Subject: Safety cap for solvent bottles

Hello,

We supply laboratories that run liquid chromatographs. Many draw solvent from bottles that are barely covered, so vapour gets into the room and dust into the solvent. We want a two-port safety cap with an air valve: one port takes the suction tube, the other lets clean air in and no vapour out. We expect to sell 20,000 a year.

It must fit GL45 glass necks to DIN 168: cap thread 45.3 x 4 mm, necks 44.3 to 45 mm over the thread, rim from 30 to 42 mm. The tube is 3.175 mm outside. Both ports should be 1/4-28 UNF with a flat bottom, so that labs can use their own fittings. Bottles are changed daily; the tube must not twist, and must not slip at a 10 N tug. Everything is done by hand, and closing the bottle should take 2.5 N m at most.

The pump draws up to 300 ml/min, and the bottle may fall no more than 3 kPa below the room. At rest the cap should hold 5 kPa of vapour pressure. Keep out dust above 2 micrometres. The solvents are water, ethanol, methanol and acetonitrile, at 5 to 50 °C, and nothing that they splash may leach into them. The air inlet is renewed every six months and should show when it is due.

Bottles stand close together under a shelf, so please stay within 60 mm across and 75 mm high. The cap hangs on its tube during a change: 60 g at most. It should survive a 10 N sideways knock at the top.

Our cost aim is 12 euros. Our works has moulding, machining, press, printing and joining shops, and the usual suppliers of castings, sheet metal, rubber, springs, filters and labels.

Regards

**Design reasoning**

## What the cap has to do at once

Three demands pull against each other. The cap must screw down hard on glass, yet the tube through it must not turn. It must let 300 ml/min of air in, yet hold 5 kPa of vapour back. And what the solvent splashes must be inert, while the whole cap may cost 12 euros and weigh 60 g.

The loads are small but awkward: up to 2.5 N m on the bottle thread, about 0.45 N m on a finger-tight tube fitting, a 10 N tug on the tube and a 10 N knock at the top.

## A ring that turns round a still insert

A one-piece cap is cheapest, but each bottle change would wind the tube by about two and a half turns. I split it: an insert carries both ports, and a screw ring turns round it.

The insert is PTFE, which none of the four solvents attacks. The ring touches no solvent, so it can be polypropylene. Its volume is about 13 cm³: 12 g in PP, but 28 g in PTFE, which would take the cap past 60 g.

The ring's 2.5 mm top wall sits between the insert's 42 mm flange and a 35.4 mm bead. The bead snaps through an opening of 35 mm, so it overlaps by 0.2 mm a side. The 34.7 mm journal runs in that opening with 0.15 mm a side and 0.2 mm of lift. The boss stands 8 mm above the ring, so a hand can hold it if the insert drags in the last degrees of closing.

## Sealing on glass without a costly O-ring

Ordinary FKM rubber swells in methanol and acetonitrile. A perfluoro O-ring of this size would cost more than the whole cap may. Plain PTFE on glass creeps and goes slack.

So PTFE does the sealing and rubber does the pushing. A 0.5 mm PTFE lip carries a land from 37 to 39 mm, well inside the 30 to 42 mm rim. Behind it, outside the seal, lies a 35 x 2.5 mm FKM O-ring. The land stands 0.5 mm proud; pressed flush, it squeezes the ring by up to 0.5 / 2.5 = 20%.

The lip must bend that far. A slit moves its root in to 31 mm, which gives a lever of 3.5 mm and a strain of 3 x 0.5 x 0.5 / (2 x 3.5²) = 3%. Rooted at the O-ring's 35.4 mm seat, the lever would be 1.3 mm and the strain over 20%.

## Gripping a smooth tube

A flared tube end needs a tool in every lab. A ferrule grips plain tube, and the tube runs unbroken into the bottle. The nut's 20 degree cone rides on the tip of the ferrule's 12 degree nose and closes it. From first touch to tight, the nut advances 0.6 mm: 0.6 x tan 20° = 0.22 mm a side, less 0.04 mm of clearance, leaves a 0.18 mm bite. The ferrule's 2.5 mm collar then stops an overtightened nut before the tube is pinched shut.

At 0.45 N m and a nut factor of 0.14 the thrust is 450 / (0.14 x 6.35) = 506 N. The nut's weakest ring, about 12.5 mm², sees 40 MPa. PP would yield, so nut and ferrule are PEEK.

## Room for fingers between the ports

Both passages must drop inside the 30 mm neck bore, so the ports are 22 mm apart. The valve needs a 22 mm head for its filter and grip. On the boss, that head would leave 22 - 11 - 4.65 = 6 mm beside the nut. I raise it on a stem about 8 mm thick, which leaves 13 mm. The nut can be unscrewed fully below the head, and the head stays inside the ring's outline.

The price is a lever. The knock acts 29 mm above the port's thread, where the hollow stem has a section modulus of about 12.6 mm³: 10 x 29 / 12.6 = 23 MPa. Plain PP yields near 30 MPa, and lower when warm, so the body is PP with 30% glass.

## Letting air in, keeping vapour back

A duckbill valve needs a rubber mould and a clean slit, in costly FFKM. A flat disc needs neither. Mine is 9.6 mm across and 0.5 mm thick. A post dishes it by 0.3 mm, so its rim presses up against an 8 mm seat ring. Suction bends the rim off; vapour pressure presses it on.

With a modulus of about 5.5 MPa, the disc's stiffness D is 0.076 N mm. The rim lifts at q = 64 D (1+ν) w / (a⁴ (7+3ν)) = 1.0 kPa, with a = 4 mm and w = 0.3 mm. That leaves 2 kPa for the filter and passages. The narrowest fixed passage, round the post in the throat, has about 2.2 mm² open: 300 ml/min runs there at 2.3 m/s, which costs only a few pascals.

The filter is a 13 mm disc of 1 micrometre porous PTFE on PP fleece, heat-sealed to the seat. The valve's hollow nose seals on the port's soft floor. Its shoulder stays 0.67 mm clear, so the nose lands first.

## Making 20,000 a year

Ring, nut, ferrule, valve body, seat and lid are injection moulded. The ring needs an unscrewing core and drafted flutes. Nut and body need two slides for their male threads, and cored heads to keep the walls even.

PTFE cannot be injection moulded, so the insert is turned from rod, then drilled, grooved and tapped; the thin lip is turned last. The tap cannot cut full thread to a flat floor: it ends 5.7 mm down in an 8.5 mm port, which would stop a fitting threaded right to its tip 2.8 mm short. A 6.6 mm relief groove, milled through the tapping hole, therefore takes up those last 2.8 mm. The membrane is cut from sheet with a steel-rule die.

Seat and lid are PP, so they weld ultrasonically to the body. Each plug melts 0.2 mm a side of its socket and lands on a ledge, with a closed trap for the melt. O-ring, filter and a six-month indicator label are bought.

## Putting it together

The seat lies upside down with the membrane between its ribs; the body goes over both and is welded, and the valve is tested for back leak. Turned upright, it gets filter, lid and label. The O-ring is stretched over the insert's lip, and the insert is pushed into the ring from below. Ferrule and nut go into one port over a 3.2 mm pin, which centres the ferrule, as the relief groove leaves it 0.75 mm a side. The valve goes into the other.

## Check against the brief

Size is met: 54 mm across and 64 mm high, against 60 and 75. Mass is met, at about 50 g. The GL45 thread (45.3 mm over necks up to 45), the tube bore (3.25 mm at its narrowest, for 3.175) and the straight tube path are met. That the tube never twists isn't shown: the lip rubs the glass at about the radius where the ring rubs the flange, so the boss may need holding at the end. Both friction torques must be measured.

The ports are met. Fittings with a ferrule or a plain tip reach the floor, and so does one threaded right to its tip: the relief groove is 6.6 - 6.35 = 0.25 mm wider than its thread.

To be tested: closing torque, estimated at 1 to 2 N m; turning the 9.3 mm nut head to 0.45 N m by hand; tube grip, estimated at 14 to 20 N; suction at 300 ml/min; and holding 5 kPa. The filter's 1 micrometre rating meets the dust limit of 2. Splashes meet the PTFE underside, but vapour and stray drops also reach PP, PEEK and FFKM, so leaching needs a test. The range of 5 to 50 °C is open: cold stiffens the FFKM disc and warmth speeds the PTFE's creep, so suction needs testing at 5 °C and the seals at 50 °C. The valve unscrews by hand, and its label shows the six months, but must be a type that starts on fitting, not in store.

The knock is to be tested. The stem's 23 MPa leaves out the thread's notch, which has to be worked out with the body's strength at 50 °C, and the PTFE thread may dent and let the valve lean.

Cost is not costed: pieces, moulds and labour have to be priced against the 12 euros. The FKM O-ring behind PTFE, the moulded pieces and the die-cut membrane serve it.

Three weak spots remain. PTFE port threads carry about 5 MPa in shear, close to yield, and strip if forced. The port floors creep, the ferrule's under 506 / 12 = 42 MPa, so nut and valve need following up. That is no cure, as PTFE yields near 10 MPa: before release, thread and floor of both ports must go into a harder inert piece, such as a PEEK bush. The valve has 0.67 mm before its shoulder lands; without the relief groove, its full thread would meet the tap's lead after 0.36 mm. The ferrule is swaged for good, so a new tube takes a new one.

One need is missed, and its danger I do not accept: nothing relieves overpressure, and a closed bottle that warms from 20 to 40 °C will exceed 5 kPa. The insert must get a small relief valve that opens above 5 kPa, tested on a bottle at 50 °C, before any cap is sold; until then, a warm bottle must be loosened first. Its seat area, closing force, outflow and place between the ports have still to be worked out, with a material that the vapours do not swell. The model does not have this valve yet.

design.py (build123d, millimetres) builds the pieces and their assembly, and ends with product, the parts list, where each made piece names the folder of its shop programs. Its other words: bodies: what moves as one, the first standing still; joins: how the copies of a body hold; joints: a tree, each at 0 in the pose drawn; holds_by: the pair that keeps a setting, or hand, or load; flexible: thin and springy; stops: copies that meet at the end of a range; order: each copy with the way it comes from, and how far; show: about six seconds of the product at work; comes_out: pulls right out; bends: pressed aside as the other moves; limbs: a latch, tab or flap that bends as part of its piece; yearly: how many are made in a year; spec: the ratings, loads, sizes and flows of such a product.

FILE: design.py
"""GL45 two-port solvent safety cap with a tube fitting and a filtered air inlet valve."""
from math import radians, tan

from build123d import *


DRAFT, ROOT_R = tan(radians(0.75)), 0.4
GL45_D, GL45_PITCH = 45.3, 4  # GL45 cap thread to DIN 168
UNF_D, UNF_PITCH, UNF_CORE_D = 6.35, 0.907, 5.5  # 1/4-28 UNF
TIP_CHAMFER = 0.45  # starts the male threads
PASSAGE_D = 3.3  # clears 1/8 inch tube

# Screw ring: z = 0 on its lower edge
RING_H, RING_TOP_D, RING_EDGE_R, RING_TURN = 27.5, 49.8, 1, 94
CROWN_D, CROWN_H = 37, 0.7
BAND_D, BAND_TOP_D, BAND_H, BAND_EDGE_R = 54, 53.4, 5, 0.4
RIB_D, RIB_TOP_D, RIB_TAPER_H, RIB_BLEND_R = 51.8, 51, 3.8, 10
FLUTES, FLUTE_R, FLUTE_ROOT_D, FLUTE_LEAN = 40, 2.1, 50, 1.3
RING_HOLE_D, HOLE_CREST_Z = 35, 27.1  # the insert's bead snaps through by 0.2 a side
HOLE_IN_D, HOLE_OUT_D = 35.7, 35.2  # shallow ramps for the bead, in and out
CEILING_Z, POCKET_Z, POCKET_D = 25, 22, 42.5  # the pocket takes the flange
MOUTH_D, MOUTH_H, GUIDE_D = 48, 2, 46  # leads the neck in
THREAD_Z, THREAD_TOP_Z = 7, 21  # two and a half turns on the neck

# Insert: z = 0 on top of its flange
BOSS_D, BOSS_H, BOSS_CHAMFER = 34, 10.5, 0.9
BEAD_D, BEAD_LAND, BEAD_H, SWIVEL_PLAY = 35.4, 0.5, 1.5, 0.2
JOURNAL_D = 34.7  # the ring turns on it
MARK_R, MARK_BALL_D, MARK_DEPTH = 1, 2.5, 0.15
PORT_X, PORT_MOUTH_D = 11, 6.7
PORT_DEPTH, TAP_DEPTH = 8.5, 7.1  # 1/4-28 flat-bottom port
PORT_THREAD = TAP_DEPTH - 1.5 * UNF_PITCH  # full thread above the tap's lead; the threads of nut and valve end within it
RELIEF_D = 6.6  # groove from the full thread to the floor, for fittings threaded right to the tip
FLANGE_D, FLANGE_H, FLANGE_CHAMFER = 42, 2.5, 0.3
SEAL_BORE, SEAL_CORD, SEAL_SEAT_D = 35, 2.5, 35.4  # the O-ring lies dry in a groove, as the spring behind the PTFE lip
LIP_D, LIP_H, LIP_ROOT_D, SLIT_H = 41, 0.5, 31, 0.6  # the lip bends from its root, and keeps the O-ring in
LAND_BORE, LAND_D, LAND_H = 37, 39, 0.5  # seals on the rim of a GL45 neck; pushed flush, it squeezes the O-ring by 20%
BEAD_Z = RING_H - CEILING_Z + SWIVEL_PLAY
LIP_Z = -FLANGE_H - SEAL_CORD
LAND_Z = LIP_Z - LIP_H - LAND_H
TOP_Z = CEILING_Z + BOSS_H
FLOOR_Z = TOP_Z - PORT_DEPTH

# Ferrule: z = 0 on its sealing face
FERRULE_D, FERRULE_BASE_H, FERRULE_H = 5.1, 2.5, 4.4  # the collar stops an overtightened nut before the tube is pinched shut
FERRULE_BORE, NOSE_D, NOSE_ANGLE = 3.25, 3.85, 12  # for 1/8 inch tube

# Tube nut: z = 0 at its tip
NUT_D, NUT_HEAD_H, NUT_CHAMFER = 9.3, 10, 0.35
KNURLS, KNURL_DEPTH = 40, 0.25
NUT_WELL_D, NUT_SHANK, NUT_NECK_H = 5.6, 11.4, 1
NUT_WELL_H, NUT_FUNNEL_H = 7.5, 2
CONE_D, CONE_ANGLE, NUT_BITE = 4.7, 20, 0.1  # the cone bears on the ferrule's nose, and closes it when screwed further
CONE_H = (CONE_D - PASSAGE_D) / 2 / tan(radians(CONE_ANGLE))
NUT_H = NUT_SHANK + NUT_HEAD_H
NUT_Z = FLOOR_Z + FERRULE_H - (CONE_D - NOSE_D) / 2 / tan(radians(CONE_ANGLE)) - NUT_BITE

# Ultrasonic shear welds of seat and lid: a pilot bore centres the plug, which melts its way down to a ledge
WELD_BITE, PILOT_PLAY, PILOT_H = 0.2, 0.05, 0.4
TRAP_W, TRAP_H = 0.6, 0.4  # a closed room for the melt
PLATE_D, SEAT_WELD_H, LID_RIM_D, LID_WELD_H = 13.6, 1, 17.5, 0.7

# Valve body: z = 0 at the stem's shoulder
STEM_D, STEM_TOP_D, STEM_H, STEM_CHAMFER, FLARE_R = 7.8, 8.5, 19, 0.15, 4
HEAD_AF, HEAD_D, HEAD_Z, HEAD_H, HEAD_EDGE_R = 20.2, 22, 22.6, 3.2, 0.3
RECESS_STEP_D, RECESS_STEP_H = 18.6, 0.3
FLARE_D, NECK_R, VALVE_THREAD = 20, 0.2, 6.5
VALVE_NOSE_D, VALVE_BITE = 5.2, 0.03  # the nose seals on the port's floor, and is the only stop
VALVE_TAKE_UP = 0.7  # room under the shoulder before the nose beds in, so that each new valve can follow the floor
OUTLET_D, THROAT_D, THROAT_Z = 3.2, 2.6, 19.2
ARMS, ARM_L, ARM_H, POST_D = 3, 4.5, 2, 1.2  # the arms carry the membrane's post over the throat
RIB_W, CHAMBER_D = 0.9, 11
HEAD_TOP_Z = HEAD_Z + HEAD_H
LID_LEDGE_Z = HEAD_TOP_Z - RECESS_STEP_H - PILOT_H - LID_WELD_H - TRAP_H
SEAT_LEDGE_Z = LID_LEDGE_Z - PILOT_H - SEAT_WELD_H - TRAP_H
VALVE_NOSE_Z = -PORT_DEPTH - VALVE_TAKE_UP
VALVE_Z, VALVE_TURN = FLOOR_Z - VALVE_NOSE_Z - VALVE_BITE, 35

# Valve seat: z = 0 on the body's lower ledge
SKIRT_H, PLATE_H, INLET_D = 1.6, 0.8, 2.5
PLENUM_H, RIBS, RIB_START_R = 0.4, 6, 2  # ribs back the filter
SEAT_D, SEAT_LAND, SEAT_FLANK, SEAT_Z = 8, 0.3, 0.4, 1  # the ring that the membrane seals on
CAGE_D = 10.2  # ribs centre the membrane, and the air passes between them
SEAT_H = SKIRT_H + PLATE_H + PLENUM_H

MEMBRANE_D, MEMBRANE_H, PRELOAD = 9.6, 0.5, 0.3
POST_Z = SEAT_LEDGE_Z + SEAT_Z - MEMBRANE_H + PRELOAD
MEMBRANE_Z = POST_Z - PRELOAD / 2  # flat, with half its dish in the seat and half in the post

# Filter disc, sealed to the seat all round, and the valve lid, which stands clear of it on the upper ledge
FILTER_D, FILTER_H = 13, 0.2
LID_D, LID_TOP_D, LID_H, LID_EDGE_R, DOME_R = 16.8, 15.2, 3.7, 0.6, 100
LID_RIM_H, LID_ROOM_D, LID_WALL = 1.3, 14.8, 1.1
VENT_D, VENT_X, VENT_CORNER_R = 12.4, 4.6, 0.3
LABEL_D, LABEL_W, LABEL_H = 13.8, 8, 0.2
FILTER_Z = VALVE_Z + SEAT_LEDGE_Z + SEAT_H
LID_Z, LID_TURN = VALVE_Z + LID_LEDGE_Z, 22


def profile(*corners):
    """A half section through corners (radius, z); a third number rounds that corner."""
    with BuildSketch(Plane.XZ) as half:
        Polygon(*[corner[:2] for corner in corners], align=None)
        for r, z, radius in (corner for corner in corners if len(corner) == 3):
            fillet(half.vertices().sort_by_distance((r, z))[0], radius)
    return half.sketch


def dome(rim_r, rim_z, top_r, rise, edge_r=0):
    """Half section of a cone that stands on rim_z and ends in the lid's dome, raised by rise."""
    radius = DOME_R + rise
    edge = (top_r, LID_H - DOME_R + (radius**2 - top_r**2) ** 0.5)
    with BuildSketch(Plane.XZ) as half:
        with BuildLine():
            Polyline((0, LID_H + rise), (0, rim_z), (rim_r, rim_z), edge)
            RadiusArc((0, LID_H + rise), edge, radius)
        make_face()
        if edge_r:
            fillet(half.vertices().sort_by_distance(edge)[0], edge_r)
    return half.sketch


def weld_plug(d, top):
    """Corners of a plug: the foot that lands on the ledge, the melt trap and the wall that is welded."""
    foot = d / 2 - WELD_BITE - TRAP_W
    return (foot, 0), (foot, TRAP_H), (d / 2, TRAP_H), (d / 2, top)


def weld_socket(d, ledge, weld_h):
    """Corners of the socket for that plug: the wall that melts, its lead-in and the pilot bore."""
    wall, pilot, mouth = d / 2 - WELD_BITE, d / 2 + PILOT_PLAY, ledge + TRAP_H + weld_h
    return (wall, ledge), (wall, mouth - WELD_BITE), (pilot, mouth), (pilot, mouth + PILOT_H)


def make_screw_ring():
    with BuildPart() as ring:
        # Fluted grip on a plain band
        revolve(profile((0, BAND_H), (RIB_D / 2, BAND_H), (RIB_TOP_D / 2, RING_H - RIB_TAPER_H, RIB_BLEND_R),
                        (RING_TOP_D / 2, RING_H - CROWN_H, RING_EDGE_R), (CROWN_D / 2, RING_H), (0, RING_H)))
        with PolarLocations(FLUTE_ROOT_D / 2 + FLUTE_R, FLUTES), Locations((0, 0, BAND_H)):
            Cylinder(FLUTE_R, 2 * RING_H, rotation=(0, -FLUTE_LEAN, 0), mode=Mode.SUBTRACT)
        revolve(profile((0, 0), (BAND_D / 2, 0), (BAND_TOP_D / 2, BAND_H, BAND_EDGE_R), (0, BAND_H)))
        # GL45 thread, flange pocket and the opening for the insert
        revolve(profile((0, 0), (MOUTH_D / 2, 0), (GUIDE_D / 2, MOUTH_H), (GL45_D / 2, THREAD_Z), (GL45_D / 2, THREAD_TOP_Z, ROOT_R),
                        (POCKET_D / 2 + DRAFT * (CEILING_Z - POCKET_Z), POCKET_Z), (POCKET_D / 2, CEILING_Z, ROOT_R),
                        (HOLE_IN_D / 2, CEILING_Z), (RING_HOLE_D / 2, HOLE_CREST_Z), (HOLE_OUT_D / 2, RING_H), (0, RING_H)), mode=Mode.SUBTRACT)
    return ring.part


def make_insert():
    face_z = LIP_Z - LIP_H
    with BuildPart() as insert:
        # Boss with its journal and snap bead
        revolve(profile((0, 0), (JOURNAL_D / 2, 0), (JOURNAL_D / 2, BEAD_Z), (BEAD_D / 2, BEAD_Z), (BEAD_D / 2, BEAD_Z + BEAD_LAND),
                        (BOSS_D / 2, BEAD_Z + BEAD_H), (BOSS_D / 2, BOSS_H), (0, BOSS_H)))
        chamfer(insert.edges().group_by(Axis.Z)[-1], BOSS_CHAMFER)
        # Flange and the seat of the O-ring
        revolve(profile((0, LIP_Z + SLIT_H), (SEAL_SEAT_D / 2, LIP_Z + SLIT_H), (SEAL_SEAT_D / 2, -FLANGE_H),
                        (FLANGE_D / 2, -FLANGE_H), (FLANGE_D / 2, 0), (0, 0)))
        chamfer(insert.edges().filter_by(GeomType.CIRCLE).group_by(SortBy.RADIUS)[-1], FLANGE_CHAMFER)
        # Sealing lip with its raised land
        revolve(profile((0, face_z), (LAND_BORE / 2, face_z), (LAND_BORE / 2, LAND_Z), (LAND_D / 2, LAND_Z), (LIP_D / 2, face_z),
                        (LIP_D / 2, LIP_Z), (LIP_ROOT_D / 2, LIP_Z), (LIP_ROOT_D / 2, LIP_Z + SLIT_H), (0, LIP_Z + SLIT_H)))
        # Two 1/4-28 flat-bottom ports
        with Locations((-PORT_X, 0, BOSS_H), (PORT_X, 0, BOSS_H)):
            CounterSinkHole(UNF_D / 2, PORT_MOUTH_D / 2, TAP_DEPTH, 90)
            CounterBoreHole(PASSAGE_D / 2, UNF_CORE_D / 2, PORT_DEPTH)
        # Relief groove below the full thread of each port
        with Locations((-PORT_X, 0, BOSS_H - PORT_DEPTH), (PORT_X, 0, BOSS_H - PORT_DEPTH)):
            Cylinder(RELIEF_D / 2, PORT_DEPTH - PORT_THREAD, align=(Align.CENTER, Align.CENTER, Align.MIN), mode=Mode.SUBTRACT)
        # Centre mark
        with BuildSketch(Plane.XZ), Locations((MARK_R, BOSS_H + MARK_BALL_D / 2 - MARK_DEPTH)):
            Circle(MARK_BALL_D / 2)
            split(bisect_by=Plane.XZ.offset(-BOSS_H), keep=Keep.TOP)
        revolve(mode=Mode.SUBTRACT)
    return insert.part


def make_bottle_seal():
    with BuildPart() as seal:
        Torus((SEAL_BORE + SEAL_CORD) / 2, SEAL_CORD / 2)
    return seal.part


def make_ferrule():
    root = NOSE_D / 2 + (FERRULE_H - FERRULE_BASE_H) * tan(radians(NOSE_ANGLE))
    with BuildPart() as ferrule:
        revolve(profile((PASSAGE_D / 2, 0), (FERRULE_D / 2, 0), (FERRULE_D / 2, FERRULE_BASE_H), (root, FERRULE_BASE_H),
                        (NOSE_D / 2, FERRULE_H), (FERRULE_BORE / 2, FERRULE_H)))
    return ferrule.part


def make_tube_nut():
    well_z = NUT_H - NUT_WELL_H
    funnel_z = well_z - NUT_FUNNEL_H
    top_r = NUT_D / 2 - DRAFT * NUT_HEAD_H
    with BuildPart() as nut:
        # Straight knurl, drafted and chamfered
        for z, crest in ((NUT_SHANK, NUT_D / 2), (NUT_H, top_r)):
            with BuildSketch(Plane.XY.offset(z)):
                Polygon(*[Vector(crest - k % 2 * KNURL_DEPTH, 0).rotate(Axis.Z, 180 * k / KNURLS) for k in range(2 * KNURLS)], align=None)
        loft(ruled=True)
        for r, z, inward in ((NUT_D / 2, NUT_SHANK, 1), (top_r, NUT_H, -1)):
            revolve(profile((r - NUT_CHAMFER, z), (r + NUT_CHAMFER, z + inward * 2 * NUT_CHAMFER), (r + NUT_CHAMFER, z)), mode=Mode.SUBTRACT)
        # 1/4-28 shank
        revolve(profile((0, 0), (UNF_D / 2 - TIP_CHAMFER, 0), (UNF_D / 2, TIP_CHAMFER), (UNF_D / 2, NUT_SHANK), (0, NUT_SHANK)))
        fillet(nut.edges().filter_by(GeomType.CIRCLE).sort_by_distance((0, 0, NUT_SHANK))[0], ROOT_R)
        # Cone for the ferrule, tube bore and the well in the head
        revolve(profile((0, 0), (CONE_D / 2, 0), (PASSAGE_D / 2, CONE_H), (PASSAGE_D / 2 + DRAFT * (funnel_z - CONE_H), funnel_z),
                        (NUT_WELL_D / 2 - DRAFT * NUT_WELL_H, well_z), (NUT_WELL_D / 2, NUT_H), (0, NUT_H)), mode=Mode.SUBTRACT)
    return nut.part


def make_valve_body():
    with BuildPart() as body:
        # Hexagonal head with round corners
        for z in (0, HEAD_H):
            with BuildSketch(Plane.XY.offset(HEAD_Z + z)):
                RegularPolygon(HEAD_AF / 2 - DRAFT * z, 6, major_radius=False)
        loft(ruled=True)
        revolve(profile((0, HEAD_Z), (HEAD_D / 2, HEAD_Z), (HEAD_D / 2 - DRAFT * HEAD_H, HEAD_TOP_Z), (0, HEAD_TOP_Z)), mode=Mode.INTERSECT)
        fillet(body.edges().group_by(Axis.Z)[-1], HEAD_EDGE_R)
        # Sealing nose, 1/4-28 thread and flared stem
        revolve(profile((0, VALVE_NOSE_Z), (VALVE_NOSE_D / 2 + DRAFT * (VALVE_NOSE_Z + VALVE_THREAD), VALVE_NOSE_Z),
                        (VALVE_NOSE_D / 2, -VALVE_THREAD), (UNF_D / 2, TIP_CHAMFER - VALVE_THREAD), (UNF_D / 2, 0, NECK_R),
                        (STEM_D / 2 - STEM_CHAMFER, 0), (STEM_D / 2, STEM_CHAMFER), (STEM_TOP_D / 2, STEM_H, FLARE_R),
                        (FLARE_D / 2, HEAD_Z), (0, HEAD_Z)))
        # Bore, chamber, and the sockets of seat and lid
        revolve(profile((0, VALVE_NOSE_Z), (OUTLET_D / 2, VALVE_NOSE_Z), (THROAT_D / 2, THROAT_Z), (CHAMBER_D / 2, SEAT_LEDGE_Z),
                        *weld_socket(PLATE_D, SEAT_LEDGE_Z, SEAT_WELD_H), *weld_socket(LID_RIM_D, LID_LEDGE_Z, LID_WELD_H),
                        (RECESS_STEP_D / 2, HEAD_TOP_Z - RECESS_STEP_H), (RECESS_STEP_D / 2, HEAD_TOP_Z), (0, HEAD_TOP_Z)), mode=Mode.SUBTRACT)
        # Arms and the post that presses the membrane
        with BuildSketch(Plane.XY.offset(THROAT_Z)), PolarLocations(0, ARMS):
            Rectangle(ARM_L, RIB_W, align=(Align.MIN, Align.CENTER))
        extrude(amount=ARM_H)
        revolve(profile((0, THROAT_Z), (POST_D / 2, THROAT_Z), (POST_D / 2, POST_Z, ROOT_R), (0, POST_Z)))
    return body.part


def make_valve_seat():
    inner, outer = (SEAT_D - SEAT_LAND) / 2, (SEAT_D + SEAT_LAND) / 2
    with BuildPart() as seat:
        # Plate in a welded skirt, with the seat ring below and a plenum above
        revolve(profile((0, SKIRT_H), (inner - SEAT_FLANK, SKIRT_H), (inner, SEAT_Z), (outer, SEAT_Z), (outer + SEAT_FLANK, SKIRT_H),
                        (CHAMBER_D / 2, SKIRT_H), (CHAMBER_D / 2, 0), *weld_plug(PLATE_D, SEAT_H),
                        (CHAMBER_D / 2, SEAT_H), (CHAMBER_D / 2 - PLENUM_H, SEAT_H - PLENUM_H), (0, SEAT_H - PLENUM_H)))
        Hole(INLET_D / 2)
        # Ribs round the membrane and under the filter
        for start_r, z, height in ((CAGE_D / 2, 0, SKIRT_H), (RIB_START_R, SEAT_H - PLENUM_H, PLENUM_H)):
            with BuildSketch(Plane.XY.offset(z)), PolarLocations(start_r, RIBS):
                Rectangle(CHAMBER_D / 2 + ROOT_R - start_r, RIB_W, align=(Align.MIN, Align.CENTER))
            extrude(amount=height)
    return seat.part


def make_valve_membrane():
    with BuildPart() as membrane:
        Cylinder(MEMBRANE_D / 2, MEMBRANE_H, align=(Align.CENTER, Align.CENTER, Align.MIN))
    return membrane.part


def make_filter_disc():
    with BuildPart() as disc:
        Cylinder(FILTER_D / 2, FILTER_H, align=(Align.CENTER, Align.CENTER, Align.MIN))
    return disc.part


def make_valve_lid():
    with BuildPart() as lid:
        revolve(profile((0, 0), *weld_plug(LID_RIM_D, LID_RIM_H), (0, LID_RIM_H)))
        revolve(dome(LID_D / 2, LID_RIM_H, LID_TOP_D / 2, 0, LID_EDGE_R))
        revolve(dome(LID_ROOM_D / 2, 0, LID_TOP_D / 2 - LID_WALL + ROOT_R, -LID_WALL, ROOT_R), mode=Mode.SUBTRACT)
        # An air opening each side of the indicator
        with BuildSketch() as vents:
            Circle(VENT_D / 2)
            Rectangle(2 * VENT_X, VENT_D, mode=Mode.SUBTRACT)
            fillet(vents.vertices(), VENT_CORNER_R)
        extrude(amount=LID_H, mode=Mode.SUBTRACT)
    return lid.part


def make_life_indicator():
    with BuildPart() as label:
        revolve(dome(LABEL_D / 2, 0, LABEL_D / 2, LABEL_H))
        revolve(dome(LABEL_D, 0, LABEL_D, 0), mode=Mode.SUBTRACT)
        Box(LABEL_W, 2 * LABEL_D, 4 * LID_H, mode=Mode.INTERSECT)
    return label.part


if __name__ == "__main__":
    assembly = Compound(children=[
        Pos(0, 0, CEILING_Z) * make_insert(),  # Insert-1
        Rot(0, 0, RING_TURN) * make_screw_ring(),  # Screw ring-1
        Pos(0, 0, CEILING_Z - FLANGE_H - SEAL_CORD / 2) * make_bottle_seal(),  # Bottle seal-1
        Pos(PORT_X, 0, FLOOR_Z) * make_ferrule(),  # Ferrule-1
        Pos(PORT_X, 0, NUT_Z) * make_tube_nut(),  # Tube nut-1
        Pos(-PORT_X, 0, VALVE_Z) * Rot(0, 0, VALVE_TURN) * make_valve_body(),  # Valve body-1
        Pos(-PORT_X, 0, VALVE_Z + MEMBRANE_Z) * make_valve_membrane(),  # Valve membrane-1
        Pos(-PORT_X, 0, VALVE_Z + SEAT_LEDGE_Z) * make_valve_seat(),  # Valve seat-1
        Pos(-PORT_X, 0, FILTER_Z) * make_filter_disc(),  # Filter disc-1
        Pos(-PORT_X, 0, LID_Z) * Rot(0, 0, LID_TURN) * make_valve_lid(),  # Valve lid-1
        Pos(-PORT_X, 0, LID_Z) * Rot(0, 0, LID_TURN) * make_life_indicator(),  # Life indicator-1
    ])

UP, DOWN = [0, 0, 1], [0, 0, -1]
RING_THREADS = [{"male": False, "d": GL45_D, "pitch": GL45_PITCH, "from": [0, 0, THREAD_Z], "to": [0, 0, THREAD_TOP_Z]}]
NUT_THREADS = [{"male": True, "d": UNF_D, "pitch": UNF_PITCH, "from": [0, 0, TIP_CHAMFER], "to": [0, 0, NUT_SHANK - NUT_NECK_H]}]
VALVE_THREADS = [{"male": True, "d": UNF_D, "pitch": UNF_PITCH, "from": [0, 0, TIP_CHAMFER - VALVE_THREAD], "to": [0, 0, -NECK_R]}]
PORT_THREADS = [{"male": False, "d": UNF_D, "pitch": UNF_PITCH, "from": [x, 0, BOSS_H], "to": [x, 0, BOSS_H - PORT_THREAD]} for x in (-PORT_X, PORT_X)]
NUT_OUT, VALVE_OUT, RIM_OPEN = 8 * 360, 8 * 360, 9
NUT_TIGHT = -200  # at 0.4 N m: the ferrule's nose squeezes the tube by 0.18 a side
NUT_STOP = -round(360 * (NUT_Z - FLOOR_Z - FERRULE_BASE_H) / UNF_PITCH)  # its tip reaches the ferrule's collar
RING_GRIP, BOSS_GRIP = [0, -RIB_TOP_D / 2, RING_H / 2], [0, -BOSS_D / 2, TOP_Z - 3]
NUT_GRIP = [PORT_X, -NUT_D / 2, NUT_Z + NUT_H - NUT_HEAD_H / 2]
VALVE_GRIP = [-PORT_X, -HEAD_D / 2, VALVE_Z + HEAD_Z + HEAD_H / 2]

product = {
    "name": "GL45 two-port safety cap with air valve",
    "yearly": 20000,
    "pieces": {
        "Screw ring": {"folder": "screw_ring", "material": "PP", "finish": "#3f68c8 plastic", "threads": RING_THREADS},
        "Insert": {"folder": "insert", "material": "PTFE", "finish": "white plastic", "threads": PORT_THREADS},
        "Bottle seal": {"bought": f"ORING {SEAL_BORE}x{SEAL_CORD}", "material": "rubber FKM", "finish": "black rubber"},
        "Ferrule": {"folder": "ferrule", "material": "PEEK", "finish": "#b8966e plastic", "flexible": True},  # the thin nose is swaged onto the tube for good, and is changed with it
        "Tube nut": {"folder": "tube_nut", "material": "PEEK", "finish": "#b8966e plastic", "threads": NUT_THREADS},
        "Valve body": {"folder": "valve_body", "material": "PP-GF30", "finish": "#26252c plastic", "threads": VALVE_THREADS},
        "Valve membrane": {"folder": "valve_membrane", "material": "rubber FFKM", "finish": "black rubber"},
        "Valve seat": {"folder": "valve_seat", "material": "PP", "finish": "#26252c plastic"},
        "Filter disc": {"bought": "porous PTFE filter membrane 13 x 0.2, 1 um, on PP fleece", "material": "PTFE", "finish": "white plastic", "grams": 0.02},
        "Valve lid": {"folder": "valve_lid", "material": "PP", "finish": "#26252c plastic"},
        "Life indicator": {"bought": "self-adhesive six-month time indicator label", "material": "PET", "finish": "#e2e4d8 plastic", "grams": 0.03},  # a flat laminate, domed as it sticks
    },
    "bodies": {
        "insert": ["Insert-1", "Bottle seal-1", "Ferrule-1"],  # the ferrule lies loose once the nut is out
        "ring": ["Screw ring-1"],
        "nut": ["Tube nut-1"],
        "valve": ["Valve body-1", "Valve membrane-1", "Valve seat-1", "Filter disc-1", "Valve lid-1", "Life indicator-1"],
    },
    "joins": [
        ["Bottle seal-1", "Insert-1", "snap"],  # stretched over the lip
        ["Insert-1", "Screw ring-1", "snap"],  # captive, and free to turn
        ["Valve seat-1", "Valve body-1", "weld"],
        ["Filter disc-1", "Valve seat-1", "weld"],  # its PP backing is heat-sealed to the seat's rim
        ["Valve lid-1", "Valve body-1", "weld"],
        ["Life indicator-1", "Valve lid-1", "glue"],  # the label's own pressure-sensitive film
    ],
    "joints": [
        {"name": "swivel", "type": "hinge", "on": "insert", "moves": "ring", "at": [0, 0, CEILING_Z], "axis": UP},
        {"name": "nut", "type": "screw", "on": "insert", "moves": "nut", "at": [PORT_X, 0, TOP_Z], "axis": UP,
         "pitch": UNF_PITCH, "range": [NUT_STOP, NUT_OUT], "comes_out": True, "holds_by": ["Tube nut-1", "Ferrule-1"]},
        {"name": "valve", "type": "screw", "on": "insert", "moves": "valve", "at": [-PORT_X, 0, TOP_Z], "axis": UP,
         "pitch": UNF_PITCH, "range": [0, VALVE_OUT], "comes_out": True, "holds_by": ["Valve body-1", "Insert-1"]},
    ],
    "stops": [
        {"joint": "nut", "at": NUT_STOP, "between": ["Tube nut-1", "Ferrule-1"]},
        {"joint": "valve", "at": 0, "between": ["Valve body-1", "Insert-1"]},
    ],
    "bends": [["Ferrule-1", "Tube nut-1"]],
    "limbs": [
        {"name": name, "of": "Valve membrane-1", "box": [[x0, -MEMBRANE_D, -1], [x1, MEMBRANE_D, 1]],
         "at": [side * POST_D - PORT_X, 0, VALVE_Z + MEMBRANE_Z], "axis": [0, side, 0], "range": [0, RIM_OPEN]}
        for name, side, x0, x1 in (("left rim", -1, -MEMBRANE_D, -POST_D), ("right rim", 1, POST_D, MEMBRANE_D))
    ],
    "order": [
        {"put": ["Screw ring-1"]},
        {"group": "sealed insert", "steps": [
            {"put": ["Insert-1"]},
            {"put": ["Bottle seal-1"], "from": DOWN, "travel": 10},
        ]},
        {"put": ["@sealed insert"], "from": DOWN, "travel": 40},
        {"put": ["Ferrule-1"], "from": UP, "travel": 10},
        {"put": ["Tube nut-1"], "from": UP, "travel": 15},
        # The seat lies upside down until it is welded, so the membrane rests flat on its ring, between the ribs
        {"group": "air valve", "steps": [
            {"put": ["Valve seat-1"]},
            {"put": ["Valve membrane-1"], "from": DOWN, "travel": 5},
            {"put": ["Valve body-1"], "from": DOWN, "travel": 15},
            {"put": ["Filter disc-1"], "from": UP, "travel": 20},
            {"put": ["Valve lid-1"], "from": UP, "travel": 25},
            {"put": ["Life indicator-1"], "from": UP, "travel": 30},
        ]},
        {"put": ["@air valve"], "from": UP, "travel": 15},
    ],
    "show": [
        {"move": {"nut": NUT_OUT / 2}, "seconds": 0.9},
        {"move": {"nut": NUT_TIGHT}, "seconds": 0.9},
        {"move": {"valve": VALVE_OUT}, "seconds": 1.1},
        {"move": {"valve": 0}, "seconds": 1.1},
        {"move": {"swivel": -720}, "seconds": 1.6},
        {"move": {"left rim": RIM_OPEN, "right rim": RIM_OPEN}, "seconds": 0.3},
        {"move": {"left rim": 0, "right rim": 0}, "seconds": 0.3},
    ],
    "spec": {
        "size": [54, 54, 64],
        "grams": 50,
        "mates": [["Screw ring-1", "GL45 cap"], ["Insert-1", "1/4-28 port"], ["Tube nut-1", "1/4-28 fitting"], ["Valve body-1", "1/4-28 fitting"]],
        "wetted": ["Insert-1", "Ferrule-1", "Valve body-1", "Valve membrane-1", "Valve seat-1"],  # by vapour and splashes; the O-ring lies outside the lip's seal
        "meets": ["water", "ethanol", "methanol", "acetonitrile"],
        "range_c": [5, 50],
        "bar": 0.05,
        "loads": [{"joint": "nut", "newton_metres": 0.45}, {"joint": "valve", "newton_metres": 0.3}],
        "flows": [{"of": "air", "bar": 0.05, "in": [-PORT_X, 0, FILTER_Z + 3 * FILTER_H], "out": [-PORT_X, 0, CEILING_Z - FLANGE_H],
                   "open": {"left rim": RIM_OPEN, "right rim": RIM_OPEN}, "shut": {"left rim": 0, "right rim": 0}, "bore": 1}],
        "acts": [
            # One hand holds the user's tube, the other slides the cap along it, before the ferrule is first tightened
            {"act": "slide the cap onto the tube", "mate": "1/8 inch PTFE tube", "from": 0, "to": 200, "grip": "Insert-1", "at": BOSS_GRIP,
             "by": ["the curve of the coiled tube, rubbing in the straight passage"], "curve": [[0, 0], [30, 1], [200, 1]], "source": "worked"},
            {"act": "fitting nut", "joint": "nut", "from": NUT_OUT, "to": NUT_TIGHT, "grip": "Tube nut-1", "at": NUT_GRIP, "hold": "Insert-1",
             "by": [["Tube nut-1", "Ferrule-1"], ["Tube nut-1", "Insert-1"]], "curve": [[NUT_OUT, 3], [40, 8], [0, 40], [NUT_TIGHT / 2, 170], [NUT_TIGHT, 400]],
             "source": "0.34 to 0.45 N m for flangeless fittings"},
            {"act": "spin the slack ring", "joint": "swivel", "from": 0, "to": -360, "grip": "Screw ring-1", "at": RING_GRIP, "hold": "Insert-1",
             "by": [["Screw ring-1", "Insert-1"]], "curve": [[0, 1], [-360, 1]], "source": "worked"},
            # On and off, the other hand holds the bottle
            {"act": "screw cap on", "mate": "GL45 neck", "from": 0, "to": 900, "grip": "Screw ring-1", "at": RING_GRIP,
             "by": ["Bottle seal-1", ["Screw ring-1", "Insert-1"]], "curve": [[0, 20], [855, 30], [880, 700], [900, 1800]], "source": "worked"},
            {"act": "screw cap off", "mate": "GL45 neck", "from": 900, "to": 0, "grip": "Screw ring-1", "at": RING_GRIP,
             "by": ["Bottle seal-1", ["Screw ring-1", "Insert-1"]], "curve": [[900, 950], [880, 400], [855, 30], [0, 20]], "source": "worked"},
            {"act": "lift", "mate": "GL45 neck", "from": 0, "to": 200, "grip": "Screw ring-1", "at": RING_GRIP,
             "by": ["weight"], "curve": [[0, 0.5], [200, 0.5]], "source": "worked"},
            {"act": "unscrew the spent valve", "joint": "valve", "from": 0, "to": VALVE_OUT, "grip": "Valve body-1", "at": VALVE_GRIP, "hold": "Insert-1",
             "by": [["Valve body-1", "Insert-1"]], "curve": [[0, 130], [20, 60], [40, 8], [VALVE_OUT, 3]], "source": "worked"},
            {"act": "screw in the new valve", "joint": "valve", "from": VALVE_OUT, "to": 0, "grip": "Valve body-1", "at": VALVE_GRIP, "hold": "Insert-1",
             "by": [["Valve body-1", "Insert-1"]], "curve": [[VALVE_OUT, 3], [40, 8], [20, 120], [0, 250]], "source": "worked"},
            # The tube comes out with the nut, its ferrule fast on it
            {"act": "fitting nut off", "joint": "nut", "from": NUT_TIGHT, "to": NUT_OUT, "grip": "Tube nut-1", "at": NUT_GRIP, "hold": "Insert-1",
             "by": [["Tube nut-1", "Ferrule-1"], ["Tube nut-1", "Insert-1"]], "curve": [[NUT_TIGHT, 220], [NUT_TIGHT / 2, 20], [0, 8], [NUT_OUT, 3]], "source": "worked"},
        ],
    },
}
